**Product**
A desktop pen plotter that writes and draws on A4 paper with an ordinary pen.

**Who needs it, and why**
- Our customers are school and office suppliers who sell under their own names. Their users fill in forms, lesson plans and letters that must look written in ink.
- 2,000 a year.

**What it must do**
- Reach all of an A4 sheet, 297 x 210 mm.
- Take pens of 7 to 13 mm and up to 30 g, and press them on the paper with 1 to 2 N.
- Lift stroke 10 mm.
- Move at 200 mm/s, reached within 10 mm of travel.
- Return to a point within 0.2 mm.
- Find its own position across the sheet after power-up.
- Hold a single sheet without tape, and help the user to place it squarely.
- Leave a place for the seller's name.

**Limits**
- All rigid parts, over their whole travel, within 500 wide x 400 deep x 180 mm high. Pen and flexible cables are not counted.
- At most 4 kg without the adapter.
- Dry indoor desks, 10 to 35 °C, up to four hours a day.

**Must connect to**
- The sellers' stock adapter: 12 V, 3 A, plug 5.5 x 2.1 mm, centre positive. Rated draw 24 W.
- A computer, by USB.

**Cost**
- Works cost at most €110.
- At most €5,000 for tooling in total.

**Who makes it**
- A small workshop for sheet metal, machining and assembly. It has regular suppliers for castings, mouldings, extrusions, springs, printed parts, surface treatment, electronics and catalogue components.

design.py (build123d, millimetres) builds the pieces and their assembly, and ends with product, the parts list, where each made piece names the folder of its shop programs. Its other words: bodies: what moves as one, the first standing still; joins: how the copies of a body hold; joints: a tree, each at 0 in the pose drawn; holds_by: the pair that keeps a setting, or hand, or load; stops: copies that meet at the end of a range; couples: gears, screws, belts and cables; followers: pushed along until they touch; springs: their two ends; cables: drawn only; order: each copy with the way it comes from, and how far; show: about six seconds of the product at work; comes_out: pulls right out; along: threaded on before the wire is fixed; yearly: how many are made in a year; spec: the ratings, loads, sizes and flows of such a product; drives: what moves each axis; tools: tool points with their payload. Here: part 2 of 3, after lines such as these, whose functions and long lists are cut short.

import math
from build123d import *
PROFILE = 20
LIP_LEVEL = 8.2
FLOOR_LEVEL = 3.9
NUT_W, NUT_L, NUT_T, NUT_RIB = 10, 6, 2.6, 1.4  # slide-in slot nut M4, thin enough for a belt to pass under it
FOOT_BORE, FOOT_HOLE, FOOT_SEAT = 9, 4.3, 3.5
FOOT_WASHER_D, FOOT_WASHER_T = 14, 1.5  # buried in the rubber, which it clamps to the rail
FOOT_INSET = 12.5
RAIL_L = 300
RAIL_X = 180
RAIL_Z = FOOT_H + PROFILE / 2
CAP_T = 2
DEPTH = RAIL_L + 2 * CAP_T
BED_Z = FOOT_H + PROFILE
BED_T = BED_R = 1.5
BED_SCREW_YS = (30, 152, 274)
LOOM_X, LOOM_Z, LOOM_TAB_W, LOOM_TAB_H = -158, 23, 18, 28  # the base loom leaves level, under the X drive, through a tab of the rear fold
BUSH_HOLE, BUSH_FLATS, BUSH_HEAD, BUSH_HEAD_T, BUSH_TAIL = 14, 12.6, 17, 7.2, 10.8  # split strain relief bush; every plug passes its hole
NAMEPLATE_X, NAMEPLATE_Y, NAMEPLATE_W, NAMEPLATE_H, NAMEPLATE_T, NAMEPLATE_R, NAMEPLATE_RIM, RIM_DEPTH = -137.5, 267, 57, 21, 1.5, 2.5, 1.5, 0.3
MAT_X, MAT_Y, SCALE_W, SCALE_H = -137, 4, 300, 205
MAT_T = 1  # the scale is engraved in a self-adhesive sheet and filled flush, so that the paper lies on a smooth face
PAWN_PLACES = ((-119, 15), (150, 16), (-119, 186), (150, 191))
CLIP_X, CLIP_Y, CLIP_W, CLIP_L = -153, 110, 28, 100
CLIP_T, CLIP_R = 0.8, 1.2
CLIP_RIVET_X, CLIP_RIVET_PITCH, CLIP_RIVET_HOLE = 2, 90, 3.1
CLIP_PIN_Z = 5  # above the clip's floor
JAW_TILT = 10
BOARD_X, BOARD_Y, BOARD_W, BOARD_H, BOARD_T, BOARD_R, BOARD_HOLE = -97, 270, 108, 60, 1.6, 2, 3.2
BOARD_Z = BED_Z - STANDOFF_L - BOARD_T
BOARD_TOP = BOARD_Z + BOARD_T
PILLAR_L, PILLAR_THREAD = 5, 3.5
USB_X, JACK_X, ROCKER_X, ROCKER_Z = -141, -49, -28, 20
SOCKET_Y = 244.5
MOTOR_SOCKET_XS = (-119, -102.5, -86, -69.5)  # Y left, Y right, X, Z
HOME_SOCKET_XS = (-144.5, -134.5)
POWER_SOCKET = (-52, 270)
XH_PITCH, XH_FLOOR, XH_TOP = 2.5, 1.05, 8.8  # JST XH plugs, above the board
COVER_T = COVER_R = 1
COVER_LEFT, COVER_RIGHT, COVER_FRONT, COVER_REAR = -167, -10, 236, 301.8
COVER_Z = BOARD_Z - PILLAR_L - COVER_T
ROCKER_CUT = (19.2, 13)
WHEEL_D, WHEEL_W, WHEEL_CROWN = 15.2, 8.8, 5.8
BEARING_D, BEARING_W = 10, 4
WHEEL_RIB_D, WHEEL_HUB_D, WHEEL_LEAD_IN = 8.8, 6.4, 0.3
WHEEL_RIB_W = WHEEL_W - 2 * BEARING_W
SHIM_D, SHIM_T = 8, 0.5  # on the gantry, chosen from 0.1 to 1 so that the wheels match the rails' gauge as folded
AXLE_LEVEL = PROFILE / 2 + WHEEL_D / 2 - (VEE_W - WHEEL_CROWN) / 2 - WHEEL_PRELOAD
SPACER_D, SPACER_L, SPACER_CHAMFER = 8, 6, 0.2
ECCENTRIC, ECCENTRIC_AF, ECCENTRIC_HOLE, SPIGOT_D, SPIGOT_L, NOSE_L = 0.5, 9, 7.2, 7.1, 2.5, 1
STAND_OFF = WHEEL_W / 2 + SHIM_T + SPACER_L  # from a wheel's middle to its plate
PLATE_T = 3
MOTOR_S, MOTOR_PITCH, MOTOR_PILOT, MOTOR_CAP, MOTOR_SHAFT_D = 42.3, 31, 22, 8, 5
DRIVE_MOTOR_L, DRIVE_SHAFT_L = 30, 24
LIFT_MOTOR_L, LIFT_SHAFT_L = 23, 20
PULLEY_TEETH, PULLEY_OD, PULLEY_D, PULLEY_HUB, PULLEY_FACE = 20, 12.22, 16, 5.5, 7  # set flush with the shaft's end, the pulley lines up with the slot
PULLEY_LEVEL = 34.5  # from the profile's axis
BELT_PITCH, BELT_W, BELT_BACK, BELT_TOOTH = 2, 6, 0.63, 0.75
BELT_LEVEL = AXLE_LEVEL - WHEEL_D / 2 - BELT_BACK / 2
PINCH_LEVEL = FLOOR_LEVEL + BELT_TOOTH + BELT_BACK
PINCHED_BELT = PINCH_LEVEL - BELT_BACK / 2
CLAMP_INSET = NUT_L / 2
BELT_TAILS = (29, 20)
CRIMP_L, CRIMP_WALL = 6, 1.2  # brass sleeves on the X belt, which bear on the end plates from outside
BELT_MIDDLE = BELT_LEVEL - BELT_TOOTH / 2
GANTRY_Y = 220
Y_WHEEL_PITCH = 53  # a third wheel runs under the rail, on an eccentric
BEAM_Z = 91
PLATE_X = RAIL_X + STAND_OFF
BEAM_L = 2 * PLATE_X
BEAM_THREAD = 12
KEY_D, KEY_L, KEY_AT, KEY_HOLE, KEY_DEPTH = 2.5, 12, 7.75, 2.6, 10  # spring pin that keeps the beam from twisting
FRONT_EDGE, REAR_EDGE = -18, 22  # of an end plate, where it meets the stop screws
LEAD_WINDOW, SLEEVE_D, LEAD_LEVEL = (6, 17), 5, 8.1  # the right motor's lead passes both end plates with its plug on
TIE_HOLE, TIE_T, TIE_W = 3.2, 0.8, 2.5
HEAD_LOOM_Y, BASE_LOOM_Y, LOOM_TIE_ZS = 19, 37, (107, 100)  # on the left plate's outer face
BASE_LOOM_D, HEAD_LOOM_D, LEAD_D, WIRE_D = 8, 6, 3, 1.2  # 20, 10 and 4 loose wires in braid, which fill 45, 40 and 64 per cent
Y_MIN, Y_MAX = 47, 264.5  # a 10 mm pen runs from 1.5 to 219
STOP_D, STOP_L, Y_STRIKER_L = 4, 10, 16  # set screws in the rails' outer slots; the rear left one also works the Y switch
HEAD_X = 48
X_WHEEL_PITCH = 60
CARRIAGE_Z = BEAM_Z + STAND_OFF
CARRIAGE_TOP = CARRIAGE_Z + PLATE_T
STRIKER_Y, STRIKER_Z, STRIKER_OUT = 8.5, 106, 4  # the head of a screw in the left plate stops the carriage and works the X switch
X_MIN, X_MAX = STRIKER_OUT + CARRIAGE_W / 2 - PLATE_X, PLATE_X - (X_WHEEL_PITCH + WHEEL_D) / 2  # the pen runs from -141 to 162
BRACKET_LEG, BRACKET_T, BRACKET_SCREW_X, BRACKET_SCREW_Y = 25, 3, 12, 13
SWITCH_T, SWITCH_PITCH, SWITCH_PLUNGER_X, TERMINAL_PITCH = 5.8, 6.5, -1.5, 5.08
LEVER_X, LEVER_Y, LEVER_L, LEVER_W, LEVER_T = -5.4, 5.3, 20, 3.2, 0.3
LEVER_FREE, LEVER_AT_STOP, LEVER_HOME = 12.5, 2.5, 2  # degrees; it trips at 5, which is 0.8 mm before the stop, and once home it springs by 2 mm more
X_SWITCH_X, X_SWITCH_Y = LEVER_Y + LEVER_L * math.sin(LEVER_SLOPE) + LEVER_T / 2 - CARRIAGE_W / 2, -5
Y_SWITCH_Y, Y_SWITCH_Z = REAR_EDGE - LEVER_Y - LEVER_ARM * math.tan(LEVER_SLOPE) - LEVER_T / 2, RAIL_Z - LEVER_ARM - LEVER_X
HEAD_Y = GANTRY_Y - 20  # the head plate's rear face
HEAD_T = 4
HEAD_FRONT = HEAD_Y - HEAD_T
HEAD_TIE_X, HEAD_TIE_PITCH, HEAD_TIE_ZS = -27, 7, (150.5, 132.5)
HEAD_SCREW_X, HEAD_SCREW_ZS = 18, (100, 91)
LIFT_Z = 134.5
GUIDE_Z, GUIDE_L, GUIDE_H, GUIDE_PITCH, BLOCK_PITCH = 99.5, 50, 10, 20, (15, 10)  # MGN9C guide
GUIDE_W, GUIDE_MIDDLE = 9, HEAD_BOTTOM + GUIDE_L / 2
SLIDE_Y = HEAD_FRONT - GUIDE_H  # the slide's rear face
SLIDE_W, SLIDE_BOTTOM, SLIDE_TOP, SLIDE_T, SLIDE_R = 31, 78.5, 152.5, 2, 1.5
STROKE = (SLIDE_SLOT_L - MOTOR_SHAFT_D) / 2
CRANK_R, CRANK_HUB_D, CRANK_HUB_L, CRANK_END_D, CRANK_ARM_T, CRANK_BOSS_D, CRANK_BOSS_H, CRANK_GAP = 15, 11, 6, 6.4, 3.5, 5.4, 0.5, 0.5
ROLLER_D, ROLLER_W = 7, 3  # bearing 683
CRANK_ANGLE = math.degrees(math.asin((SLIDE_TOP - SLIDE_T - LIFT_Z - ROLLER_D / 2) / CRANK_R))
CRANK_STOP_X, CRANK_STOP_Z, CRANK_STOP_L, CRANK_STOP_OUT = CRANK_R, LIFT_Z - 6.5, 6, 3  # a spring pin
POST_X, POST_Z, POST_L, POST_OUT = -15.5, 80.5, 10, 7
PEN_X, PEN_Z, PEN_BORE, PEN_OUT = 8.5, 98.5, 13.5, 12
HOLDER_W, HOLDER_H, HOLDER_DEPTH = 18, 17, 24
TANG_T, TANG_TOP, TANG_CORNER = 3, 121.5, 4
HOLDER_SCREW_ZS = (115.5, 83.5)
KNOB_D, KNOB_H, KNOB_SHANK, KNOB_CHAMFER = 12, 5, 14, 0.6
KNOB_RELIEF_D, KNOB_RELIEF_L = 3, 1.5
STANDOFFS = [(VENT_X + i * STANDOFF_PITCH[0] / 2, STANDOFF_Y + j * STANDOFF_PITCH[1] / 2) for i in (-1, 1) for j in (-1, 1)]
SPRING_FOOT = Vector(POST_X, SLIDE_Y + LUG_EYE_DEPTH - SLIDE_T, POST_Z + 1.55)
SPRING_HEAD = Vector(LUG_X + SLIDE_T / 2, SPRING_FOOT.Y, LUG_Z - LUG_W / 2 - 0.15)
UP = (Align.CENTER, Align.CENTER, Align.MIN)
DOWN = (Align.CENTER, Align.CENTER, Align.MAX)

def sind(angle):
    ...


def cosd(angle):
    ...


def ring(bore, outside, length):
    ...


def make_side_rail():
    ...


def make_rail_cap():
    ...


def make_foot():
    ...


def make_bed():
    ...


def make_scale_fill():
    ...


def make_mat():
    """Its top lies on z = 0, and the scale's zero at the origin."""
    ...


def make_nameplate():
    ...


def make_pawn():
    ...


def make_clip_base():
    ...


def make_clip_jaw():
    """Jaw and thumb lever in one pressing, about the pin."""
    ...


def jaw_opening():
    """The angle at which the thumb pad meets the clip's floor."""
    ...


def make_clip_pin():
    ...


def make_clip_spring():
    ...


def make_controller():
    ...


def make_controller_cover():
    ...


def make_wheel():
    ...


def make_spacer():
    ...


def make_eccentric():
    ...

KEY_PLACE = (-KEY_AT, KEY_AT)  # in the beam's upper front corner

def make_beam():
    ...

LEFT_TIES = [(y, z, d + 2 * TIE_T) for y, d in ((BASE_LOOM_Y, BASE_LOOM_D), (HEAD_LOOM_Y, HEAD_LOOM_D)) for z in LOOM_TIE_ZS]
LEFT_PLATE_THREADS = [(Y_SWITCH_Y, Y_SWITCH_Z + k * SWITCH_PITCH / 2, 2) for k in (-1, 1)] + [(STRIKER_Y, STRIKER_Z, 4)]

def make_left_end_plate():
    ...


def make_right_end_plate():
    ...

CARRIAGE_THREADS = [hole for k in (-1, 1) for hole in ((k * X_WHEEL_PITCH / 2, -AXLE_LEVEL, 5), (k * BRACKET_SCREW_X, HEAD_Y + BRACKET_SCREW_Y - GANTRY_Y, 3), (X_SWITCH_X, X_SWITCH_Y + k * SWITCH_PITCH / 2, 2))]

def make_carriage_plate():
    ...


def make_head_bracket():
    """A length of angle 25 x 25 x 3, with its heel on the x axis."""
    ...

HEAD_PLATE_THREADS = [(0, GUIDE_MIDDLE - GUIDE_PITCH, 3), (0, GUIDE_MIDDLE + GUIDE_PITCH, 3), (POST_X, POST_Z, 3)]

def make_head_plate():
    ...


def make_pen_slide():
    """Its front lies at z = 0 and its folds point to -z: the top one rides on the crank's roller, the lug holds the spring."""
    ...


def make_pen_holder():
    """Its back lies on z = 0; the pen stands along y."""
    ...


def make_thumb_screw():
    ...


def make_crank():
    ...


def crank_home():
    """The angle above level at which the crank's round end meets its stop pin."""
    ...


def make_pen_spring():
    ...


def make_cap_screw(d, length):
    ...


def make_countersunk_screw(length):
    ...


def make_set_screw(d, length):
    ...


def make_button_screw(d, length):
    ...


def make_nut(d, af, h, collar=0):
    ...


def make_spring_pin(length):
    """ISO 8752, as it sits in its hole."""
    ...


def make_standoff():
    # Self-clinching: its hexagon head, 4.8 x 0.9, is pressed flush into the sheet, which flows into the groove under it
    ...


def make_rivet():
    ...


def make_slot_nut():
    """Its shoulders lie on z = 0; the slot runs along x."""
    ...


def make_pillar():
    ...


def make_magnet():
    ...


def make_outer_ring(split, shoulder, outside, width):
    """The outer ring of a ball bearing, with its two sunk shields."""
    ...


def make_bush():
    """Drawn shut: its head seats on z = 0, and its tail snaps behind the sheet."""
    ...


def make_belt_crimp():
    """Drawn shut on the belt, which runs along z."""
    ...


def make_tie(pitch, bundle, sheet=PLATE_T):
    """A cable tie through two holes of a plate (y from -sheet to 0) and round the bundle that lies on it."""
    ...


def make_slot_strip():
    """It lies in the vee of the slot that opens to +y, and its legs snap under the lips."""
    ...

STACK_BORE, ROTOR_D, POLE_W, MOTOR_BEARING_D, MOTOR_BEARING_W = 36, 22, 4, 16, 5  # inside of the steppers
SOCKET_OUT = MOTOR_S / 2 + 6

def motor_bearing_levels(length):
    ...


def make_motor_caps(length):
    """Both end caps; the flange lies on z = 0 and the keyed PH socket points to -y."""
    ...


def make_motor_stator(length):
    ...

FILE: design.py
def make_motor_windings(length):
    stack = length - 2 * MOTOR_CAP
    with BuildPart() as windings:
        with Locations((0, 0, -length / 2)):
            with PolarLocations(14.9, 8):
                Box(4, POLE_W + 5.4, stack + 5)
                Box(4, POLE_W, stack, mode=Mode.SUBTRACT)
    return windings.part


def make_motor_rotor(length, shaft):
    """Shaft, magnet and the two rotor cups; the shaft's flat faces +y."""
    with BuildPart() as rotor:
        with Locations((0, 0, 1 - length)):
            Cylinder(MOTOR_SHAFT_D / 2, length + shaft - 1, align=UP)
        chamfer(rotor.edges().group_by(Axis.Z)[-1], 0.3)
        with Locations((0, 0, -length / 2)):
            Cylinder(ROTOR_D / 2, length - 2 * MOTOR_CAP)
        with Locations((0, 2, shaft)):
            Box(MOTOR_SHAFT_D, 1, 15, align=(Align.CENTER, Align.MIN, Align.MAX), mode=Mode.SUBTRACT)
    return rotor.part


def make_motor_plug():
    with BuildPart() as plug:
        Box(13.8, 7, 4.5, align=(Align.CENTER, Align.MAX, Align.CENTER))
        with Locations((0, -6.2, 0)):
            Box(15, 1.6, 4.5)
    return plug.part


def make_board_plug(ways):
    """A JST XH plug over pins that stand on the x axis; its body lies to one side of them, which keys it."""
    wide = (ways - 1) * XH_PITCH + 3.3
    with BuildPart() as plug:
        with Locations((0, -0.5, XH_FLOOR)):
            Box(wide, 4.1, XH_TOP - XH_FLOOR, align=UP)
        chamfer(plug.edges().group_by(Axis.Z)[0], 0.4)
        with Locations((0, -0.5, XH_TOP)):  # finger ledge
            Box(wide + 1.6, 4.1, 1.2, align=DOWN)
        with GridLocations(XH_PITCH, 0, ways, 1):
            Hole(0.5)
    return plug.part


def make_pulley():
    """GT2; the hub's end lies on z = 0, and its set screws point along x and y."""
    with BuildSketch() as groove:
        Polygon((0.3, 0.65), (-BELT_TOOTH, 0.56), (-BELT_TOOTH, -0.56), (0.3, -0.65), align=None)
        chamfer(groove.vertices().sort_by(Axis.X)[:2], 0.15)
    with BuildPart() as pulley:
        Cylinder(PULLEY_D / 2, PULLEY_HUB + 1, align=UP)
        with BuildSketch(Plane.XY.offset(PULLEY_HUB + 1)):
            Circle(PULLEY_OD / 2)
            with PolarLocations(PULLEY_OD / 2, PULLEY_TEETH):
                add(groove.sketch, mode=Mode.SUBTRACT)
        extrude(amount=PULLEY_FACE)
        with Locations((0, 0, PULLEY_HUB + 1 + PULLEY_FACE)):
            Cylinder(PULLEY_D / 2, 1, align=UP)
        Hole(MOTOR_SHAFT_D / 2)
        for way in ((1, 0, 0), (0, 1, 0)):
            with Locations(Plane((0, 0, PULLEY_HUB / 2), z_dir=way)):
                Cylinder(1.5, PULLEY_D, align=UP, mode=Mode.SUBTRACT)
    return pulley.part


def belt(path, first_tooth, above=None):
    """A GT2 belt along a path in the xy plane, with its teeth on the right hand."""
    length, root, tip = path.length, BELT_BACK / 2, BELT_BACK / 2 + BELT_TOOTH
    beside = lambda s, along, out: path @ (s / length) + path % (s / length) * along + (path % (s / length)).cross(Vector(0, 0, out))
    spots = [first_tooth + k * BELT_PITCH for k in range(int((length - first_tooth - 0.6) / BELT_PITCH) + 1)]
    teeth = [beside(s, along, out) for s in spots for along, out in ((-0.5, root), (-0.28, tip), (0.28, tip), (0.5, root))]
    back = path.offset_2d(root, side=Side.LEFT, closed=False)
    with BuildPart() as part:
        with BuildSketch():
            with BuildLine():
                add(back)
                Polyline(beside(0, 0, -root), beside(0, 0, root), *teeth, beside(length, 0, root), beside(length, 0, -root))
            make_face()
            if above:
                with Locations((0, above)):
                    Rectangle(2 * length, length, align=(Align.CENTER, Align.MAX), mode=Mode.SUBTRACT)
        extrude(amount=BELT_W / 2, both=True, dir=(0, 0, 1))
    return part.part


def belt_run(*points):
    """The stretch of a belt that lies in the slot; y counts from the profile's axis."""
    with BuildLine() as path:
        FilletPolyline(*points, radius=3)
    return belt(path.wire(), 1)


def make_y_belt():
    """It is pinched to the slot's floor at both ends; the tail that it is pulled tight by is trimmed off."""
    end = RAIL_L / 2
    half = [(end - NUT_L - 5, BELT_LEVEL), (end - NUT_L, PINCHED_BELT), (end - 0.1, PINCHED_BELT)]
    return belt_run(*[(-x, y) for x, y in reversed(half)], *half)


def make_x_belt():
    """Its tails stick out through the end plates and the crimps."""
    straight = PLATE_X + PLATE_T + CRIMP_L + 2
    return belt_run((-PLATE_X - BELT_TAILS[0], -2), (-straight, BELT_LEVEL), (straight, BELT_LEVEL), (PLATE_X + BELT_TAILS[1], BELT_LEVEL + 1))


def make_belt_bight(wheel_pitch):
    """The stretch of the same belt that travels with the motor: under one wheel, over the pulley and under the next."""
    wheel, pulley = (WHEEL_D + BELT_BACK) / 2, (PULLEY_OD + BELT_BACK) / 2
    x, rise = wheel_pitch / 2, PULLEY_LEVEL - AXLE_LEVEL
    slope = math.degrees(math.atan2(rise, x) + math.asin((wheel + pulley) / math.hypot(x, rise)))
    leave, meet = (x - wheel * sind(slope), AXLE_LEVEL - wheel * cosd(slope)), (pulley * sind(slope), PULLEY_LEVEL + pulley * cosd(slope))
    with BuildLine() as path:
        RadiusArc((-x, BELT_LEVEL), (-leave[0], leave[1]), -wheel)
        Line((-leave[0], leave[1]), (-meet[0], meet[1]))
        RadiusArc((-meet[0], meet[1]), meet, pulley)
        Line(meet, leave)
        RadiusArc(leave, (x, BELT_LEVEL), -wheel)
    return belt(path.wire(), path.wire().length / 2 % BELT_PITCH, above=BELT_LEVEL + BELT_BACK / 2 + 0.05)


def guide_section(play):
    w, waist, h = GUIDE_W / 2 + play, 3.7 + play, 6.5
    half = [(w, -play), (w, 2.9), (waist, 3.8), (waist, 4.4), (w, 5.2), (w, h + play)]
    with BuildSketch() as section:
        Polygon(*half, *[(-x, z) for x, z in reversed(half)], align=None)
    return section.sketch


def make_guide_rail():
    """MGN9 rail along y, seated on z = 0."""
    with BuildPart() as rail:
        with BuildSketch(Plane.XZ):
            add(guide_section(0))
        extrude(amount=GUIDE_L / 2, both=True)
        with Locations((0, 0, 6.5)):
            with GridLocations(0, GUIDE_PITCH, 1, 3):
                CounterBoreHole(1.75, 3, 3.5)
    return rail.part


def make_guide_block():
    with BuildPart() as block:
        with Locations((0, 0, 2)):
            Box(20, 18.9, GUIDE_H - 2, align=UP)
            Box(19.4, 28.9, GUIDE_H - 2.4, align=UP)  # end caps and wipers
        with BuildSketch(Plane.XZ):
            add(guide_section(0.03))
        extrude(amount=GUIDE_L / 2, both=True, mode=Mode.SUBTRACT)
        with Locations((0, 0, GUIDE_H)):
            with GridLocations(*BLOCK_PITCH, 2, 2):
                Hole(1.5, 3)  # M3
    return block.part


def make_switch_case():
    """It lies on z = 0, with the lever to +y and its three terminals to -y."""
    with BuildPart() as case:
        with Locations((0, 1.75, 0)):
            Box(12.8, 6.5, SWITCH_T, align=UP)
        chamfer(case.edges().filter_by(Axis.Z), 0.4)
        with GridLocations(SWITCH_PITCH, 0, 2, 1):
            Hole(1.05)
        with Locations((SWITCH_PLUNGER_X, 3.6, SWITCH_T / 2)):  # the plunger's guide
            Box(2.5, 2.8, 1.7, mode=Mode.SUBTRACT)
        with Locations((LEVER_X, LEVER_Y, SWITCH_T / 2)):
            Cylinder(0.65, LEVER_W + 0.2, mode=Mode.SUBTRACT)
        with Locations((0, -3.25, SWITCH_T / 2)):
            with GridLocations(TERMINAL_PITCH, 0, 3, 1):
                Box(0.5, 3.5, 1.2)
    return case.part


def make_switch_lever():
    """With the plunger, which follows it."""
    rise = (SWITCH_PLUNGER_X - LEVER_X) * math.tan(math.radians(LEVER_FREE))
    with BuildPart() as lever:
        with Locations(Location((LEVER_X, LEVER_Y, SWITCH_T / 2), (0, 0, LEVER_FREE))):
            Cylinder(0.6, LEVER_W)
            Box(LEVER_L, LEVER_T, LEVER_W, align=(Align.MIN, Align.CENTER, Align.CENTER))
        with Locations(Plane((SWITCH_PLUNGER_X, LEVER_Y + rise - 0.1, SWITCH_T / 2), z_dir=(0, 1, 0))):
            Cylinder(0.8, 2, align=DOWN)
    return lever.part


ROCKER_RIM, ROCKER_DEPTH, ROCKER_TAB, ROCKER_TAB_XS, ROCKER_PIVOT, ROCKER_TILT = (21, 15, 2), 12.5, (0.8, 4.8, 7.5), (0, 7), 1, 10


def make_power_switch():
    """The rim seats on z = 0; two wedges snap behind the panel."""
    length, width = ROCKER_CUT
    with BuildPart() as housing:
        with BuildSketch():
            RectangleRounded(*ROCKER_RIM[:2], 1)
        extrude(amount=ROCKER_RIM[2])
        Box(length - 0.3, width - 0.3, ROCKER_DEPTH, align=DOWN)
        with BuildSketch(Plane.XZ):
            end = length / 2 - 0.2
            Polygon((end, -8), (end + 0.75, -2.9), (end + 0.6, -COVER_T), (end, -COVER_T), align=None)
            mirror(about=Plane.YZ)
        extrude(amount=2.9, both=True)
        with Locations((0, 0, -4.6)):
            Box(length - 2.3, width - 1.7, 7, align=UP, mode=Mode.SUBTRACT)
        with Locations(Plane((0, 0, ROCKER_PIVOT), z_dir=(0, 1, 0))):
            Cylinder(0.65, width - 0.8, mode=Mode.SUBTRACT)
        with Locations(*[(x, 0, -ROCKER_DEPTH) for x in ROCKER_TAB_XS]):
            Box(*ROCKER_TAB, align=DOWN)
    return housing.part


def make_power_rocker():
    r = ROCKER_CUT[0] / 2 - 1.3
    with BuildPart() as rocker:
        with BuildSketch(Plane.XZ):
            Circle(r)
            Polygon((-r, -2), (r, -2), (r, 1.3 + r * sind(ROCKER_TILT)), (0, 1.3), (-r, 1.3 + r * sind(ROCKER_TILT)), align=None, mode=Mode.INTERSECT)
        extrude(amount=ROCKER_CUT[1] / 2 - 1, both=True)
        with Locations(Plane.XZ):
            Cylinder(0.6, ROCKER_CUT[1] - 0.9)
    return rocker.part


# ---------------------------------------------------------------- places

X, Y, Z = Vector(1, 0, 0), Vector(0, 1, 0), Vector(0, 0, 1)
SIDES = (-1, 1)
FLIP = Rot(180, 0, 0)


def at(point, z, x=None):
    """The place of a piece whose own z and x point these ways."""
    return Location(Plane(point, x_dir=x if x is not None else (Y if abs(z.X) else X), z_dir=z))


def lift(place, z):
    return place * Pos(0, 0, z)


def motor_screws(place, sheet):
    return [place * Pos(i * MOTOR_PITCH / 2, j * MOTOR_PITCH / 2, sheet) for i in SIDES for j in SIDES]


def head_at(x, y, z):
    """On the head, facing the user."""
    return at((HEAD_X + x, y, z), -Y)


# Slot places: on the profile's axis, z toward the slot's mouth, x along the slot
BED_SLOTS = [at((s * RAIL_X, y, RAIL_Z), X * -s) for s in SIDES for y in BED_SCREW_YS]
FOOT_SLOTS = [at((s * RAIL_X, y, RAIL_Z), -Z, Y) for s in SIDES for y in (FOOT_INSET, DEPTH - FOOT_INSET)]
BELT_SLOTS = [at((s * RAIL_X, y, RAIL_Z), Z, Y) for y in (CAP_T + CLAMP_INSET, DEPTH - CAP_T - CLAMP_INSET) for s in SIDES]  # front, then rear
STOP_SLOTS = [at((s * RAIL_X, y, RAIL_Z), X * s) for y in (Y_MIN + FRONT_EDGE - STOP_D / 2, Y_MAX + REAR_EDGE + STOP_D / 2) for s in (1, -1)]  # the rear left one last

# Wheel places: z toward the plate, x toward the eccentric's centre. Six on the gantry (front, rear, lower), four on the carriage (front, then rear)
WHEELS = [at((s * RAIL_X, GANTRY_Y + y, RAIL_Z + z), X * s) for s in SIDES for y, z in ((-Y_WHEEL_PITCH / 2, AXLE_LEVEL), (Y_WHEEL_PITCH / 2, AXLE_LEVEL), (0, -AXLE_LEVEL))]
WHEELS += [at((HEAD_X + s * X_WHEEL_PITCH / 2, GANTRY_Y + k * AXLE_LEVEL, BEAM_Z), Z, X * -s) for k in SIDES for s in SIDES]
FIXED_WHEELS, ADJUSTED_WHEELS = (1, 2, 4, 5, 7, 8), (3, 6, 9, 10)
BEARINGS = [lift(w, z) for w in WHEELS for z in (WHEEL_RIB_W / 2, -WHEEL_W / 2)]

# Motor places: Y left, Y right, X; then the pen lift
MOTORS = [at((s * (PLATE_X + PLATE_T), GANTRY_Y, RAIL_Z + PULLEY_LEVEL), X * -s, Z * -s) for s in SIDES] + [at((HEAD_X, GANTRY_Y + PULLEY_LEVEL, CARRIAGE_TOP), -Z, Y)]
LIFT_MOTOR = at((HEAD_X, HEAD_Y, LIFT_Z), -Y, -Z)
PULLEYS = [lift(m, DRIVE_SHAFT_L) * Rot(0, 180, 0) for m in MOTORS]
PLUGS = [m * Pos(0, 5 - SOCKET_OUT, MOTOR_CAP / 2 - length) for m, length in zip([*MOTORS, LIFT_MOTOR], [DRIVE_MOTOR_L] * 3 + [LIFT_MOTOR_L])]
CRANK = head_at(0, HEAD_FRONT - CRANK_GAP, LIFT_Z) * Rot(0, 0, CRANK_ANGLE)
ROLLER = CRANK * Pos(CRANK_R, 0, CRANK_ARM_T + CRANK_BOSS_H)
SWITCHES = [at((-PLATE_X - PLATE_T, GANTRY_Y + Y_SWITCH_Y, Y_SWITCH_Z), -X, Z), at((HEAD_X + X_SWITCH_X, GANTRY_Y + X_SWITCH_Y, CARRIAGE_TOP), Z, Y)]
HOLDER = head_at(PEN_X, SLIDE_Y - SLIDE_T, PEN_Z)
BLOCK_SCREWS = [head_at(i * BLOCK_PITCH[0] / 2, SLIDE_Y - SLIDE_T, GUIDE_Z + j * BLOCK_PITCH[1] / 2) for i in SIDES for j in SIDES]
KNOB_OUT = PEN_OUT + PEN_BORE / 2 + KNOB_SHANK
CLIP_PIN = Vector(CLIP_X, CLIP_Y, BED_Z + CLIP_T + CLIP_PIN_Z)
POWER_SWITCH = at((ROCKER_X, COVER_REAR, ROCKER_Z), Y)

if __name__ == "__main__":
    side_rail, rail_cap, foot, pawn, magnet = make_side_rail(), make_rail_cap(), make_foot(), make_pawn(), make_magnet()
    wheel, spacer, eccentric, crimp = make_wheel(), make_spacer(), make_eccentric(), make_belt_crimp()
    wheel_hub, outer_ring, shim = ring(5, WHEEL_HUB_D, WHEEL_W), make_outer_ring(WHEEL_HUB_D, WHEEL_RIB_D, BEARING_D, BEARING_W), ring(5.05, SHIM_D, SHIM_T)
    drive_caps, drive_stator, drive_windings = make_motor_caps(DRIVE_MOTOR_L), make_motor_stator(DRIVE_MOTOR_L), make_motor_windings(DRIVE_MOTOR_L)
    drive_rotor, motor_bearing, motor_plug = make_motor_rotor(DRIVE_MOTOR_L, DRIVE_SHAFT_L), ring(MOTOR_SHAFT_D + 0.06, MOTOR_BEARING_D, MOTOR_BEARING_W), make_motor_plug()
    pulley, y_belt, y_bight = make_pulley(), make_y_belt(), make_belt_bight(Y_WHEEL_PITCH)
    slot_nut, lock_nut, rivet, standoff, pillar = make_slot_nut(), make_nut(5, 8, 4.7, 1.5), make_rivet(), make_standoff(), make_pillar()
    m2x8, m3x6_cap, m5x12 = make_cap_screw(2, 8), make_cap_screw(3, 6), make_cap_screw(5, 12)
    m4x6, m4x8, m4x5_set, stop_screw = make_cap_screw(4, 6), make_cap_screw(4, 8), make_set_screw(4, 5), make_set_screw(STOP_D, STOP_L)
    m3x4, m3x5, m3x6, m3x8 = [make_button_screw(3, length) for length in (4, 5, 6, 8)]
    m5x20, m5x25, m5x25_cap, m3_nut = make_button_screw(5, 20), make_button_screw(5, 25), make_cap_screw(5, 25), make_nut(3, 5.5, 2.4)
    m3x5_sunk, m3x5_set, foot_washer, nut_washer = make_countersunk_screw(5), make_set_screw(3, 5), ring(FOOT_HOLE, FOOT_WASHER_D, FOOT_WASHER_T), ring(5.05, 10, 0.5)
    spring_pin, switch_case, switch_lever, sleeve = make_spring_pin(KEY_L), make_switch_case(), make_switch_lever(), ring(LEAD_D, SLEEVE_D, PLATE_T + 2)
    four_way, two_way = make_board_plug(4), make_board_plug(2)
    head_tie, slide_washer = make_tie(HEAD_TIE_PITCH, HEAD_LOOM_D, HEAD_T), ring(3.06, 6, 0.5)
    base_loom_tie, head_loom_tie = [make_tie(d + 2 * TIE_T, d) for d in (BASE_LOOM_D, HEAD_LOOM_D)]
    assembly = Compound(children=[
        Pos(0, 0, BED_Z) * make_bed(),  # Bed-1
        *[at((s * RAIL_X, DEPTH / 2, RAIL_Z), Y) * side_rail for s in SIDES],  # Side rail
        *[at((s * RAIL_X, DEPTH / 2 + k * RAIL_L / 2, RAIL_Z), Y * k, X * -k) * rail_cap for k in SIDES for s in SIDES],  # Rail cap
        *[lift(p, LIP_LEVEL) * slot_nut for p in BED_SLOTS + FOOT_SLOTS + BELT_SLOTS + STOP_SLOTS],  # Slot nut
        *[lift(p, PROFILE / 2 + BED_T) * m4x6 for p in BED_SLOTS],  # Bed screw
        *[lift(p, RAIL_Z) * FLIP * foot for p in FOOT_SLOTS],  # Foot
        *[lift(p, PROFILE / 2 + FOOT_SEAT - FOOT_WASHER_T) * foot_washer for p in FOOT_SLOTS],  # Foot washer
        *[lift(p, PROFILE / 2 + FOOT_SEAT) * m4x8 for p in FOOT_SLOTS],  # Foot screw, thread lock
        *[lift(p, PINCH_LEVEL + 6) * m4x6 for p in BELT_SLOTS[:2]],  # Belt clamp screw, thread lock
        *[lift(p, PINCH_LEVEL + 5) * m4x5_set for p in BELT_SLOTS[2:]],  # Belt set screw, thread lock
        *[lift(p, FLOOR_LEVEL + STOP_L) * stop_screw for p in STOP_SLOTS[:3]],  # Y stop screw
        lift(STOP_SLOTS[3], FLOOR_LEVEL + Y_STRIKER_L) * make_set_screw(STOP_D, Y_STRIKER_L),  # Y striker screw-1
        Pos(MAT_X, MAT_Y, BED_Z + MAT_T) * make_mat(),  # Ruled mat-1
        Pos(MAT_X, MAT_Y, BED_Z + MAT_T) * make_scale_fill(),  # Scale filler-1
        Pos(NAMEPLATE_X, NAMEPLATE_Y, BED_Z) * make_nameplate(),  # Nameplate-1
        at((LOOM_X, DEPTH, LOOM_Z), Y) * make_bush(),  # Strain relief bush-1
        *[Pos(x, y, BED_Z + MAT_T) * pawn for x, y in PAWN_PLACES],  # Paper holder
        *[Pos(x, y, BED_Z + MAT_T) * magnet for x, y in PAWN_PLACES],  # Magnet
        Pos(CLIP_X, CLIP_Y, BED_Z) * make_clip_base(),  # Clip base-1
        Pos(CLIP_PIN) * Rot(0, JAW_TILT, 0) * make_clip_jaw(),  # Clip jaw-1
        at(CLIP_PIN, -Y) * make_clip_pin(),  # Clip pin-1
        at(CLIP_PIN, -Y) * make_clip_spring(),  # Clip spring-1
        *[Pos(CLIP_X + CLIP_RIVET_X, CLIP_Y + k * CLIP_RIVET_PITCH / 2, BED_Z + CLIP_T) * rivet for k in SIDES],  # Clip rivet
        *[at((x, y, BED_Z), -Z) * standoff for x, y in STANDOFFS],  # Clinch standoff
        Pos(BOARD_X, BOARD_Y, BOARD_Z) * make_controller(),  # Controller board-1
        *[Pos(x, SOCKET_Y, BOARD_TOP) * four_way for x in MOTOR_SOCKET_XS],  # Motor lead plug
        *[p * two_way for p in [Pos(x, SOCKET_Y, BOARD_TOP) for x in HOME_SOCKET_XS] + [at((*POWER_SOCKET, BOARD_TOP), Z, -Y)]],  # Switch lead plug
        *[Pos(x, y, BOARD_Z) * pillar for x, y in STANDOFFS],  # Board pillar
        Pos(0, 0, COVER_Z) * make_controller_cover(),  # Controller cover-1
        *[at((x, y, COVER_Z), -Z) * m3x4 for x, y in STANDOFFS],  # Cover screw
        POWER_SWITCH * make_power_switch(),  # Power switch-1
        lift(POWER_SWITCH, ROCKER_PIVOT) * Rot(0, -ROCKER_TILT, 0) * make_power_rocker(),  # Power switch rocker-1
        *[at((s * RAIL_X, DEPTH / 2, RAIL_Z), X) * y_belt for s in SIDES],  # Y belt
        *[at((s * RAIL_X, GANTRY_Y, RAIL_Z), X) * y_bight for s in SIDES],  # Y belt bight
        at((0, GANTRY_Y, BEAM_Z), X) * make_beam(),  # Beam-1
        at((-PLATE_X - PLATE_T, GANTRY_Y, 0), X) * make_left_end_plate(),  # Left end plate-1
        at((PLATE_X, GANTRY_Y, 0), X) * make_right_end_plate(),  # Right end plate-1
        *[at((s * (PLATE_X + PLATE_T), GANTRY_Y, BEAM_Z), X * s) * m5x12 for s in SIDES],  # Beam screw
        *[at((s * (PLATE_X + PLATE_T), GANTRY_Y + KEY_PLACE[0], BEAM_Z + KEY_PLACE[1]), X * s) * spring_pin for s in SIDES],  # Beam pin
        at((0, GANTRY_Y, BEAM_Z), X) * make_slot_strip(),  # Slot cover strip-1
        *[at((s * PLATE_X, GANTRY_Y, BEAM_Z + LEAD_LEVEL), X * s) * sleeve for s in SIDES],  # Lead sleeve
        at((-PLATE_X, GANTRY_Y + STRIKER_Y, STRIKER_Z), X) * m4x6,  # X striker screw, thread lock-1
        *[at((s * (PLATE_X + PLATE_T), GANTRY_Y + BELT_MIDDLE, BEAM_Z), X * s) * crimp for s in SIDES],  # Belt crimp
        Pos(0, GANTRY_Y, BEAM_Z) * make_x_belt(),  # X belt-1
        Pos(HEAD_X, GANTRY_Y, BEAM_Z) * make_belt_bight(X_WHEEL_PITCH),  # X belt bight-1
        *[w * wheel for w in WHEELS],  # V-wheel
        *[lift(w, -WHEEL_W / 2) * wheel_hub for w in WHEELS],  # Wheel hub
        *[b * outer_ring for b in BEARINGS],  # Wheel bearing outer ring
        *[lift(w, z) * shim for z, some in ((WHEEL_W / 2, WHEELS), (-WHEEL_W / 2 - SHIM_T, WHEELS[6:8])) for w in some],  # Wheel shim
        *[lift(WHEELS[n - 1], STAND_OFF - SPACER_L) * spacer for n in FIXED_WHEELS],  # Wheel spacer
        *[WHEELS[n - 1] * Pos(ECCENTRIC, 0, STAND_OFF - SPACER_L) * eccentric for n in ADJUSTED_WHEELS],  # Eccentric spacer
        *[lift(w, STAND_OFF + PLATE_T) * m5x25 for w in WHEELS[:6]],  # Axle screw
        *[lift(w, -WHEEL_W / 2 - SHIM_T) * FLIP * m5x20 for w in WHEELS[6:8]],  # Front axle screw, thread lock
        *[lift(w, -WHEEL_W / 2) * FLIP * m5x25_cap for w in WHEELS[8:]],  # Rear axle screw
        *[lift(w, STAND_OFF + PLATE_T) * nut_washer for w in WHEELS[8:]],  # Axle washer
        *[p * lock_nut for p in [lift(w, -WHEEL_W / 2) * FLIP for w in WHEELS[:6]] + [lift(w, STAND_OFF + PLATE_T + 0.5) for w in WHEELS[8:]]],  # Axle nut
        *[m * drive_caps for m in MOTORS],  # Drive motor caps
        *[m * drive_stator for m in MOTORS],  # Drive motor stator
        *[m * drive_windings for m in MOTORS],  # Drive motor windings
        *[m * drive_rotor for m in MOTORS],  # Drive motor rotor
        *[lift(m, z) * motor_bearing for m in MOTORS for z in motor_bearing_levels(DRIVE_MOTOR_L)],  # Drive motor bearing
        *[p * motor_plug for p in PLUGS[:3]],  # Drive motor plug
        *[p * m3x6 for m in MOTORS for p in motor_screws(m, PLATE_T)],  # Motor screw
        *[p * pulley for p in PULLEYS],  # Pulley
        *[p * at(way * out + Z * (PULLEY_HUB / 2), way) * m3x5_set for p in PULLEYS for way, out in ((Y, 7), (X, 7.5))],  # Pulley set screw, thread lock
        *[p * switch_case for p in SWITCHES],  # Home switch
        *[p * switch_lever for p in SWITCHES],  # Home switch lever
        *[p * Pos(k * SWITCH_PITCH / 2, 0, SWITCH_T) * m2x8 for p in SWITCHES for k in SIDES],  # Switch screw
        *[at((-PLATE_X - PLATE_T, GANTRY_Y + y, z), Z, Y) * base_loom_tie for y, z, _ in LEFT_TIES[:2]],  # Base loom tie
        *[at((-PLATE_X - PLATE_T, GANTRY_Y + y, z), Z, Y) * head_loom_tie for y, z, _ in LEFT_TIES[2:]],  # Head loom tie
        *[Pos(HEAD_X + HEAD_TIE_X, HEAD_Y, z) * Rot(0, 180, 0) * head_tie for z in HEAD_TIE_ZS],  # Head tie
        Pos(HEAD_X, GANTRY_Y, CARRIAGE_Z) * make_carriage_plate(),  # Carriage plate-1
        at((HEAD_X, HEAD_Y, CARRIAGE_TOP + BRACKET_T), Y) * make_head_bracket(),  # Head bracket-1
        *[Pos(HEAD_X + k * BRACKET_SCREW_X, HEAD_Y + BRACKET_SCREW_Y, CARRIAGE_TOP + BRACKET_T) * m3x6_cap for k in SIDES],  # Bracket screw
        head_at(0, HEAD_Y, 0) * make_head_plate(),  # Head plate-1
        *[head_at(k * HEAD_SCREW_X, HEAD_FRONT, z) * m3x8 for k in SIDES for z in HEAD_SCREW_ZS],  # Head screw
        LIFT_MOTOR * make_motor_caps(LIFT_MOTOR_L),  # Lift motor caps-1
        LIFT_MOTOR * make_motor_stator(LIFT_MOTOR_L),  # Lift motor stator-1
        LIFT_MOTOR * make_motor_windings(LIFT_MOTOR_L),  # Lift motor windings-1
        head_at(0, HEAD_Y, LIFT_Z) * Rot(0, 0, CRANK_ANGLE + 90) * make_motor_rotor(LIFT_MOTOR_L, LIFT_SHAFT_L),  # Lift motor rotor-1
        *[lift(LIFT_MOTOR, z) * motor_bearing for z in motor_bearing_levels(LIFT_MOTOR_L)],  # Lift motor bearing
        PLUGS[3] * motor_plug,  # Lift motor plug-1
        *[p * m3x8 for p in motor_screws(LIFT_MOTOR, HEAD_T)],  # Lift motor screw
        CRANK * make_crank(),  # Crank-1
        CRANK * at((-5, 0, CRANK_HUB_L / 2), -X) * make_set_screw(3, 3),  # Crank set screw, thread lock-1
        head_at(CRANK_STOP_X, HEAD_FRONT - CRANK_STOP_OUT, CRANK_STOP_Z) * make_spring_pin(CRANK_STOP_L),  # Crank stop pin-1
        ROLLER * ring(3, 4.3, ROLLER_W),  # Roller inner ring-1
        ROLLER * make_outer_ring(4.3, 6.1, ROLLER_D, ROLLER_W),  # Roller outer ring-1
        lift(ROLLER, ROLLER_W) * m3x6,  # Roller screw, thread lock-1
        head_at(0, HEAD_FRONT, GUIDE_MIDDLE) * make_guide_rail(),  # Guide rail-1
        head_at(0, HEAD_FRONT, GUIDE_Z) * make_guide_block(),  # Guide block-1
        *[head_at(0, HEAD_FRONT - 3, GUIDE_MIDDLE + k * GUIDE_PITCH) * m3x6_cap for k in SIDES],  # Guide screw
        head_at(POST_X, HEAD_FRONT - POST_OUT, POST_Z) * make_button_screw(3, POST_L),  # Spring post-1
        head_at(POST_X, HEAD_FRONT, POST_Z) * m3_nut,  # Spring post nut-1
        at(SPRING_FOOT + X * HEAD_X, SPRING_HEAD - SPRING_FOOT) * make_pen_spring(),  # Pen spring-1
        head_at(0, SLIDE_Y - SLIDE_T, 0) * make_pen_slide(),  # Pen slide-1
        *[p * slide_washer for p in BLOCK_SCREWS],  # Slide washer
        *[lift(p, 0.5) * m3x5 for p in BLOCK_SCREWS],  # Slide screw, thread lock
        HOLDER * make_pen_holder(),  # Pen holder-1
        *[HOLDER * Pos(0, z - PEN_Z, TANG_T) * m3x5_sunk for z in HOLDER_SCREW_ZS],  # Holder screw, thread lock

        lift(HOLDER, KNOB_OUT) * make_thumb_screw(),  # Thumb screw-1
    ])


# ---------------------------------------------------------------- product


def copies(name, *numbers):
    return [f"{name}-{n}" for n in numbers]


def span(name, first, last):
    return copies(name, *range(first, last + 1))


def xyz(v):
    return [round(c, 3) for c in Vector(v)]


def axis_of(place):
    return xyz(place.z_axis.direction)


def thread(d, start, end, male=False):
    return {"male": male, "d": d, "pitch": {2: 0.4, 3: 0.5, 4: 0.7, 5: 0.8}[d], "from": xyz(start), "to": xyz(end)}


def plate_threads(holes, sheet=PLATE_T):
    return [thread(d, (x, y, 0), (x, y, sheet)) for x, y, d in holes]


def made(folder, material, finish, **more):
    return {"folder": folder, "material": material, "finish": finish, **more}


def bought(name, material, finish, grams, **more):
    return {"bought": name, "material": material, "finish": finish, "grams": grams, **more}


def standard(name, finish="zinc steel"):
    return {"bought": name, "finish": finish}


def motor_pieces(name, sold_as, stator, windings, rotor):
    face = [thread(3, (i * MOTOR_PITCH / 2, j * MOTOR_PITCH / 2, 0), (i * MOTOR_PITCH / 2, j * MOTOR_PITCH / 2, -4.5)) for i in SIDES for j in SIDES]
    return {
        f"{name} caps": bought(sold_as, "die-cast aluminium", BLACK, 48, threads=face),
        f"{name} stator": bought(sold_as, "laminated steel", "#1b1b1d paint", stator),
        f"{name} windings": bought(sold_as, "copper", "copper", windings),
        f"{name} rotor": bought(sold_as, "steel", "ground steel", rotor),
        f"{name} bearing": bought(sold_as, "bearing steel", "steel", 5),
        f"{name} plug": bought(sold_as, "PA6", "white plastic", 0.5),
    }


def motor_case(name, n):
    return [f"{name} {part}-{n}" for part in ("caps", "stator", "windings", "plug")] + copies(f"{name} bearing", 2 * n - 1, 2 * n)


def motor_unit(name, n):
    return motor_case(name, n) + [f"{name} rotor-{n}"]


def wheel_unit(n):
    return [f"V-wheel-{n}", f"Wheel hub-{n}", *copies("Wheel bearing outer ring", 2 * n - 1, 2 * n)]


def put(names, way=None, travel=30):
    return {"put": [names] if isinstance(names, str) else names, **({"from": xyz(way), "travel": travel} if way is not None else {})}


def in_place(names, how):
    return {"put": names, "in_place": how}


def slid_in(n, screw_name, way, before=()):
    """Slot nut n is started on its screw, and goes into the rail's end on it."""
    out = (BED_SLOTS + FOOT_SLOTS + BELT_SLOTS + STOP_SLOTS)[n - 1].z_axis.direction
    steps = [put(screw_name), *([put(before, -out)] if before else []), put(f"Slot nut-{n}", -out)]
    return [{"group": f"slot screw {n}", "steps": steps}, put(f"@slot screw {n}", way, 40)]


def pulley_steps(n):
    place = PULLEYS[n - 1]
    return [put(f"Pulley-{n}", -place.z_axis.direction), put(f"Pulley set screw, thread lock-{2 * n - 1}", place.y_axis.direction, 7), put(f"Pulley set screw, thread lock-{2 * n}", place.x_axis.direction, 7)]


def gantry_end(n):
    """One end plate with its wheels, motor and pulley."""
    out, first = X * SIDES[n - 1], 3 * n - 2
    wheels = range(first, first + 3)
    steps = [put(END_PLATES[n - 1]), put(f"Beam pin-{n}", -out), put(f"Eccentric spacer-{n}", -out), put(copies("Axle screw", *wheels), out, 35), put(copies("Wheel spacer", 2 * n - 1, 2 * n), -out)]
    steps += [put(copies("Wheel shim", *wheels), -out), *[put(wheel_unit(k), -out) for k in wheels], put(copies("Axle nut", *wheels), -out)]
    steps += [put(motor_unit("Drive motor", n), out, 40), put(span("Motor screw", 4 * n - 3, 4 * n), -out), *pulley_steps(n)]
    if n == 1:
        steps += [put(["Home switch-1", "Home switch lever-1"], out, 40), put(copies("Switch screw", 1, 2), out, 40), put("X striker screw, thread lock-1", -out)]
    return {"group": f"gantry end {n}", "steps": steps}


def wire(d, *points, finish="black rubber"):
    return {"d": d, "finish": finish, "through": [[body, xyz(point), xyz(Vector(way).normalized())] for body, point, way in points]}


def plug_end(n, body):
    """Where a lead enters the plug of motor n."""
    return body, (PLUGS[n - 1] * Pos(0, -7, 0)).position, PLUGS[n - 1].y_axis.direction


def switch_end(n, body, terminal, way):
    return body, (SWITCHES[n - 1] * Pos(terminal * TERMINAL_PITCH, -4.5, SWITCH_T / 2)).position, way


def outside(x, y, z):
    """A place on the gantry, x outside the left end plate."""
    return Vector(-PLATE_X - PLATE_T - x, GANTRY_Y + y, z)


BLACK, ANODISED, DARK_STEEL, BELT_GREY = "#252528 paint", "#202023 anodised aluminium", "blackened steel", "#38383a rubber"
DRIVE_MOTOR = "NEMA 17 stepper motor, 42 x 30, 1.8 deg, 1 A, 0.22 N m, D shaft 5, with PH plug"
LIFT_MOTOR_NAME = "NEMA 17 stepper motor, 42 x 23, 1.8 deg, 1 A, 0.13 N m, D shaft 5, with PH plug"
Y_BELT, X_BELT = "timing belt GT2, 2 mm pitch, 6 wide, open, 360 long", "timing belt GT2, 2 mm pitch, 6 wide, open, 465 long"
WHEEL, GUIDE = "mini V-wheel 15.2 x 8.8, POM, ready built with two bearings MR105ZZ and their spacer", "profile rail and carriage miniature 9 (MGN9C), 50 long, 1.86 kN"
FOOT, PUSH_PIN, CLIP = "rubber foot 21 x 20, screw hole M4, 9 kg", "magnetic push pin, steel, 19 x 27, neodymium 15 x 3", "lever clip for clipboards, 100 long, black steel, with its spring"
HOME_SWITCH, POWER = "subminiature microswitch with lever 20 long, 13 x 6, 3 A 125 V", "rocker switch KCD1, 21 x 15, on-off, 10 A"
TIE = bought("cable tie 2.5 x 100, nylon, 80 N", "PA6", "black plastic", 0.2, flexible=True)
END_PLATES = ["Left end plate-1", "Right end plate-1"]
DEGREES_PER_MM = 360 / (PULLEY_TEETH * BELT_PITCH)
Y_RANGE, X_RANGE = [Y_MIN - GANTRY_Y, Y_MAX - GANTRY_Y], [X_MIN - HEAD_X, X_MAX - HEAD_X]
PEN_DOWN = 5 - CRANK_ANGLE
CLAMP_TURNS = (KNOB_OUT - HOLDER_DEPTH) / 0.7 * 360  # it takes pens of 7 to 13 mm

LOOM_START = Vector(LOOM_X, DEPTH - BUSH_TAIL - 2, LOOM_Z)
BASE_LOOM_END = outside(BASE_LOOM_D / 2, BASE_LOOM_Y, LOOM_TIE_ZS[1] - 2)
HEAD_LOOM_START = outside(HEAD_LOOM_D / 2, HEAD_LOOM_Y, LOOM_TIE_ZS[1] - 2)
HEAD_LOOM_END = Vector(HEAD_X + HEAD_TIE_X, HEAD_Y + HEAD_LOOM_D / 2, HEAD_TIE_ZS[1] - 2)
LINK_R = (BASE_LOOM_Y - HEAD_LOOM_Y) / 2
LEAD_Z = BEAM_Z + FLOOR_LEVEL + LEAD_D / 2 + 0.1
SLEEVE_Z = BEAM_Z + LEAD_LEVEL
MOTOR_OUT = PLATE_X + PLATE_T + DRIVE_MOTOR_L - MOTOR_CAP / 2

product = {
    "name": "Desktop pen plotter (A4 writing machine)",
    "yearly": 2000,
    "pieces": {
        "Bed": made("bed", "steel DC01", "#2c2c2f paint"),
        "Side rail": made("side_rail", "aluminium 6063-T6", ANODISED),
        "Ruled mat": made("ruled_mat", "PET", "#4b4349 plastic"),
        "Nameplate": made("nameplate", "aluminium 5052-H32", "#b3aa90 anodised aluminium"),
        "Controller board": made("controller_board", "FR4", "blue plastic"),
        "Controller cover": made("controller_cover", "steel DC01", BLACK),
        "Beam": made("beam", "aluminium 6063-T6", ANODISED, threads=[thread(5, Z * s * BEAM_L / 2, Z * s * (BEAM_L / 2 - BEAM_THREAD)) for s in SIDES]),
        "Left end plate": made("left_end_plate", "aluminium 5052-H32", ANODISED, threads=plate_threads(LEFT_PLATE_THREADS)),
        "Right end plate": made("right_end_plate", "aluminium 5052-H32", ANODISED),
        "Carriage plate": made("carriage_plate", "aluminium 5052-H32", ANODISED, threads=plate_threads(CARRIAGE_THREADS)),
        "Head bracket": made("head_bracket", "aluminium 6063-T6", ANODISED),
        "Head plate": made("head_plate", "aluminium 5052-H32", BLACK, threads=plate_threads(HEAD_PLATE_THREADS, HEAD_T)),
        "Pen slide": made("pen_slide", "steel DC01", "#2c2c2f paint"),
        "Pen holder": made("pen_holder", "aluminium 6061-T6", ANODISED, threads=[thread(4, Z * HOLDER_DEPTH, Z * (PEN_OUT + PEN_BORE / 2))]),
        "Crank": made("crank", "aluminium 6061-T6", ANODISED),
        "Pen spring": made("pen_spring", "spring steel", DARK_STEEL),
        **motor_pieces("Drive motor", DRIVE_MOTOR, 64, 26, 42),
        **motor_pieces("Lift motor", LIFT_MOTOR_NAME, 32, 17, 24),
        "Pulley": bought("timing pulley GT2, 20 teeth, 6 mm belt, bore 5, 14.5 long", "aluminium 6061", ANODISED, 5, threads=[thread(3, w * 2.5 + Z * PULLEY_HUB / 2, w * PULLEY_D / 2 + Z * PULLEY_HUB / 2) for w in (X, Y)]),
        "Pulley set screw, thread lock": standard("ISO4026 M3x5", DARK_STEEL),
        "Y belt": bought(Y_BELT, "rubber", BELT_GREY, 2.3, flexible=True),
        "Y belt bight": bought(Y_BELT, "rubber", BELT_GREY, 0.5, flexible=True),
        "X belt": bought(X_BELT, "rubber", BELT_GREY, 3.1, flexible=True),
        "X belt bight": bought(X_BELT, "rubber", BELT_GREY, 0.6, flexible=True),
        "Belt crimp": bought("crimp sleeve for a 6 mm GT2 belt, brass", "brass", "blackened brass", 1.2),
        "V-wheel": bought(WHEEL, "acetal (POM)", "black plastic", 1.2),
        "Wheel hub": bought(WHEEL, "bearing steel", "steel", 0.9),  # both inner rings and the spacer between them
        "Wheel bearing outer ring": bought(WHEEL, "bearing steel", "steel", 0.9),
        "Wheel shim": bought("precision shim 5 x 8 x 0.5, from a set of 0.1 to 1", "steel", "steel", 0.1),
        "Wheel spacer": bought("aluminium round spacer M5 x 6, plain, outside 8", "aluminium 6061", "aluminium", 0.5),
        "Eccentric spacer": bought("eccentric spacer for V-wheels, bore 5, 6 high, for a 7.2 hole", "mild steel", "zinc steel", 2.6),
        "Scale filler": bought("white epoxy resin for filling engraving", "resin", "white plastic", 1.6),  # wiped into the lines, and scraped level with the mat
        "Rail cap": bought("push-in end cap for profile 20 x 20, with centre peg", "TPU", "#26262a plastic", 1.1),
        "Foot": bought(FOOT, "rubber", "black rubber", 5),
        "Foot washer": bought(FOOT, "mild steel", "zinc steel", 1.6),
        "Paper holder": bought(PUSH_PIN, "mild steel", "#141416 paint", 22),
        "Magnet": bought(PUSH_PIN, "neodymium", "nickel", 4),
        "Clip base": bought(CLIP, "spring steel", DARK_STEEL, 17),
        "Clip jaw": bought(CLIP, "spring steel", DARK_STEEL, 10),
        "Clip pin": bought(CLIP, "mild steel", DARK_STEEL, 4.7),
        "Clip spring": bought(CLIP, "spring steel", DARK_STEEL, 1.6),
        "Thumb screw": bought("knurled thumb screw M4 x 14, head 12 x 5, black steel", "mild steel", DARK_STEEL, 5.6, threads=[thread(4, Z * -KNOB_SHANK, Z * -KNOB_RELIEF_L, male=True)]),
        "Roller inner ring": standard("BEARING 683", "steel"),
        "Roller outer ring": standard("BEARING 683", "steel"),
        "Guide rail": bought(GUIDE, "bearing steel", "ground steel", 18),
        "Guide block": bought(GUIDE, "bearing steel", "ground steel", 16, threads=[thread(3, (i * BLOCK_PITCH[0] / 2, j * BLOCK_PITCH[1] / 2, GUIDE_H), (i * BLOCK_PITCH[0] / 2, j * BLOCK_PITCH[1] / 2, GUIDE_H - 3)) for i in SIDES for j in SIDES]),
        "Home switch": bought(HOME_SWITCH, "PBT", "black plastic", 0.5),
        "Home switch lever": bought(HOME_SWITCH, "stainless steel 301", "stainless steel", 0.2),
        "Power switch": bought(POWER, "PA6", "black plastic", 3),
        "Power switch rocker": bought(POWER, "PA6", "black plastic", 1),
        "Slot nut": bought("slide-in T-slot nut for profile 20, slot 6, M4, steel", "mild steel", "zinc steel", 1.2, threads=[thread(4, Z * NUT_RIB, Z * -NUT_T)]),
        "Board pillar": bought("brass board pillar M3 x 5 + 6, male-female", "brass", "brass", 1.2, threads=[thread(3, Z * 0, Z * 6, male=True), thread(3, Z * -PILLAR_L, Z * (PILLAR_THREAD - PILLAR_L))]),
        "Motor lead plug": bought("JST XHP-4 plug with crimp contacts, 3 A", "PA6", "white plastic", 0.4),
        "Switch lead plug": bought("JST XHP-2 plug with crimp contacts, 3 A", "PA6", "white plastic", 0.2),
        "Strain relief bush": bought("split snap-in cord bush for 1.5 sheet, cut-out 14 x 12.6, cable 8, holds 150 N", "PA6", "black plastic", 2.1),
        "Slot cover strip": bought("snap-in cover strip for V-slot 6, cut to 356", "PP", "black plastic", 2, flexible=True),
        "Lead sleeve": bought("rubber cable sleeve, bore 2.5, wall 1, cut to 5", "rubber", "black rubber", 0.06, flexible=True),  # stretched on to the lead, which holds it
        "Base loom tie": TIE,
        "Head loom tie": TIE,
        "Head tie": TIE,
        "Clinch standoff": standard("STANDOFF M3x25", DARK_STEEL),  # clinched from above, so that the board's 2.5 N pull the heads into the sheet; each holds 900 N
        "Clip rivet": standard("RIVET 3x2.3", DARK_STEEL),
        "Beam pin": bought("slotted spring pin ISO 8752 2.5 x 12, heavy duty, 4.38 kN", "spring steel", DARK_STEEL, 0.27, flexible=True),
        "Crank stop pin": bought("slotted spring pin ISO 8752 2.5 x 6, heavy duty, 4.38 kN", "spring steel", DARK_STEEL, 0.14, flexible=True),
        "X striker screw, thread lock": standard("ISO4762 M4x6", DARK_STEEL),
        "Y stop screw": standard("ISO4026 M4x10", DARK_STEEL),  # its tip clamps on the slot's floor, and holds about 600 N
        "Y striker screw": standard("ISO4026 M4x16", DARK_STEEL),
        "Bed screw": standard("ISO4762 M4x6"),
        "Belt clamp screw, thread lock": standard("ISO4762 M4x6"),  # turned down until the belt stops slipping at 80 N, as is the set screw at the rear; no wheel reaches it
        "Belt set screw, thread lock": standard("ISO4026 M4x5"),
        "Bracket screw": standard("ISO4762 M3x6", DARK_STEEL),
        "Foot screw, thread lock": standard("ISO4762 M4x8"),  # drawn up to 0.5 N m, as rubber lies under it
        "Beam screw": standard("ISO4762 M5x12", DARK_STEEL),
        "Axle screw": standard("ISO7380 M5x25", DARK_STEEL),
        "Front axle screw, thread lock": standard("ISO7380 M5x20"),  # in the 3 mm plate, without a nut: the thread strips at 5 kN and is drawn up to 1.5 kN
        "Rear axle screw": standard("ISO4762 M5x25"),
        "Axle washer": bought("shim ring 5 x 10 x 0.5, steel, DIN 988", "steel", "steel", 0.23),
        "Axle nut": standard("ISO7040 M5"),
        "Motor screw": standard("ISO7380 M3x6", DARK_STEEL),
        "Lift motor screw": standard("ISO7380 M3x8"),
        "Head screw": standard("ISO7380 M3x8", DARK_STEEL),
        "Roller screw, thread lock": standard("ISO7380 M3x6", DARK_STEEL),
        "Slide screw, thread lock": standard("ISO7380 M3x5", DARK_STEEL),  # on its washer it ends 0.5 short of the floor of the block's thread
        "Cover screw": standard("ISO7380 M3x4", DARK_STEEL),
        "Slide washer": bought("shim ring 3 x 6 x 0.5, steel, DIN 988", "steel", "steel", 0.08),
        "Guide screw": standard("ISO4762 M3x6", DARK_STEEL),
        "Holder screw, thread lock": standard("ISO10642 M3x5", DARK_STEEL),  # four turns in the steel slide, which strip at 2.5 kN
        "Switch screw": standard("ISO4762 M2x8", DARK_STEEL),
        "Crank set screw, thread lock": standard("ISO4026 M3x3", DARK_STEEL),
        "Spring post": standard("ISO7380 M3x10"),
        "Spring post nut": standard("ISO4032 M3"),
    },
    "bodies": {
        "base": ["Bed-1"],
        "gantry": ["Beam-1", *END_PLATES, "X belt-1", "X striker screw, thread lock-1", "Slot cover strip-1", "Home switch-1",
                   *[f"{name}-{n}" for name in ("Beam screw", "Beam pin", "Y belt bight", "Belt crimp", "Eccentric spacer", "Lead sleeve", "Base loom tie", "Head loom tie", "Switch screw") for n in (1, 2)],
                   *motor_case("Drive motor", 1), *motor_case("Drive motor", 2), *span("Motor screw", 1, 8), *span("Wheel hub", 1, 6), *span("Wheel shim", 1, 6), *span("Wheel spacer", 1, 4), *span("Axle screw", 1, 6), *span("Axle nut", 1, 6)],
        "carriage": ["Carriage plate-1", "Head bracket-1", "Head plate-1", "Guide rail-1", "Crank stop pin-1", "Spring post-1", "Spring post nut-1", "Pen spring-1", "X belt bight-1", "Home switch-2", *copies("Switch screw", 3, 4),
                     *[f"{name}-{n}" for name in ("Bracket screw", "Guide screw", "Head tie", "Front axle screw, thread lock", "Rear axle screw", "Axle washer") for n in (1, 2)], *span("Head screw", 1, 4), *motor_case("Drive motor", 3), *motor_case("Lift motor", 1), *span("Motor screw", 9, 12), *span("Lift motor screw", 1, 4),
                     *span("Wheel hub", 7, 10), *span("Wheel shim", 7, 12), *copies("Wheel spacer", 5, 6), *copies("Eccentric spacer", 3, 4), *copies("Axle nut", 7, 8)],
        "crank": ["Crank-1", "Lift motor rotor-1", "Crank set screw, thread lock-1", "Roller screw, thread lock-1", "Roller inner ring-1"],
        "roller": ["Roller outer ring-1"],
        "pen slide": ["Pen slide-1", "Guide block-1", "Pen holder-1", *span("Slide washer", 1, 4), *span("Slide screw, thread lock", 1, 4), *copies("Holder screw, thread lock", 1, 2)],
        "thumb screw": ["Thumb screw-1"],
        **{f"rotor {n}": [f"Drive motor rotor-{n}", f"Pulley-{n}", *copies("Pulley set screw, thread lock", 2 * n - 1, 2 * n)] for n in (1, 2, 3)},
        **{f"wheel {n}": [f"V-wheel-{n}", *copies("Wheel bearing outer ring", 2 * n - 1, 2 * n)] for n in range(1, 11)},
        "Y switch lever": ["Home switch lever-1"],
        "X switch lever": ["Home switch lever-2"],
        "clip jaw": ["Clip jaw-1"],
        "rocker": ["Power switch rocker-1"],
    },
    "joins": [
        ["Ruled mat-1", "Bed-1", "glue"], ["Scale filler-1", "Ruled mat-1", "glue"], ["Nameplate-1", "Bed-1", "glue"], ["Strain relief bush-1", "Bed-1", "snap"], ["Power switch-1", "Controller cover-1", "snap"],
        *[[f"Clinch standoff-{n}", "Bed-1", "press"] for n in range(1, 5)],
        *[[f"Rail cap-{n}", f"Side rail-{2 - n % 2}", "press"] for n in range(1, 5)],
        *[[f"Paper holder-{n}", "Ruled mat-1", "rests"] for n in range(1, 5)],  # each is held by its magnet, which pulls on the steel bed through paper and mat with about 12 N
        *[[f"Beam pin-{n}", name, "press"] for n, name in enumerate(END_PLATES, 1)],  # each pin springs open beyond the plate and grips the beam lightly too
        ["Crank stop pin-1", "Head plate-1", "press"], ["Slot cover strip-1", "Beam-1", "snap"],
        *[[f"Belt crimp-{n}", "X belt-1", "crimp"] for n in (1, 2)],
        *[[f"{tie}-{n}", on, "tie"] for tie, on in (("Base loom tie", END_PLATES[0]), ("Head loom tie", END_PLATES[0]), ("Head tie", "Head plate-1")) for n in (1, 2)],
    ],
    "joints": [
        {"name": "Y", "type": "slide", "on": "base", "moves": "gantry", "at": [0, GANTRY_Y, RAIL_Z], "axis": [0, 1, 0], "range": Y_RANGE},
        {"name": "X", "type": "slide", "on": "gantry", "moves": "carriage", "at": [HEAD_X, GANTRY_Y, BEAM_Z], "axis": [1, 0, 0], "range": X_RANGE},
        {"name": "pen lift", "type": "hinge", "on": "carriage", "moves": "crank", "at": xyz(CRANK.position), "axis": [0, -1, 0], "range": [crank_home() - CRANK_ANGLE, 90 - CRANK_ANGLE]},
        {"name": "Z", "type": "slide", "on": "carriage", "moves": "pen slide", "at": [HEAD_X, SLIDE_Y, GUIDE_Z], "axis": [0, 0, 1], "range": [-STROKE, STROKE]},  # the crank works the lower 12 mm, of which a pen lands 1.1 mm up; the rest lets a pen ride up
        {"name": "roller", "type": "hinge", "on": "crank", "moves": "roller", "at": xyz(ROLLER.position), "axis": [0, -1, 0]},
        {"name": "pen clamp", "type": "screw", "on": "pen slide", "moves": "thumb screw", "at": xyz(HOLDER.position), "axis": [0, 1, 0], "pitch": 0.7, "range": [CLAMP_TURNS - KNOB_SHANK / 0.7 * 360, CLAMP_TURNS], "comes_out": True},
        *[{"name": f"rotor {n}", "type": "hinge", "on": on, "moves": f"rotor {n}", "at": xyz(PULLEYS[n - 1].position), "axis": axis} for n, on, axis in ((1, "gantry", [1, 0, 0]), (2, "gantry", [1, 0, 0]), (3, "carriage", [0, 0, 1]))],
        *[{"name": f"wheel {n}", "type": "hinge", "on": "gantry" if n <= 6 else "carriage", "moves": f"wheel {n}", "at": xyz(w.position), "axis": axis_of(w)} for n, w in enumerate(WHEELS, 1)],
        *[{"name": f"{name} home", "type": "hinge", "on": on, "moves": f"{name} switch lever", "at": xyz((p * Pos(LEVER_X, LEVER_Y, SWITCH_T / 2)).position), "axis": xyz(-p.z_axis.direction), "range": [0, LEVER_FREE - LEVER_HOME]}
          for name, on, p in zip("YX", ("gantry", "carriage"), SWITCHES)],
        {"name": "clip", "type": "hinge", "on": "base", "moves": "clip jaw", "at": xyz(CLIP_PIN), "axis": [0, -1, 0], "range": [0, jaw_opening()]},
        {"name": "power", "type": "hinge", "on": "base", "moves": "rocker", "at": xyz(lift(POWER_SWITCH, ROCKER_PIVOT).position), "axis": xyz(POWER_SWITCH.y_axis.direction), "range": [0, 2 * ROCKER_TILT], "holds_by": ["Power switch-1", "Power switch rocker-1"]},
    ],
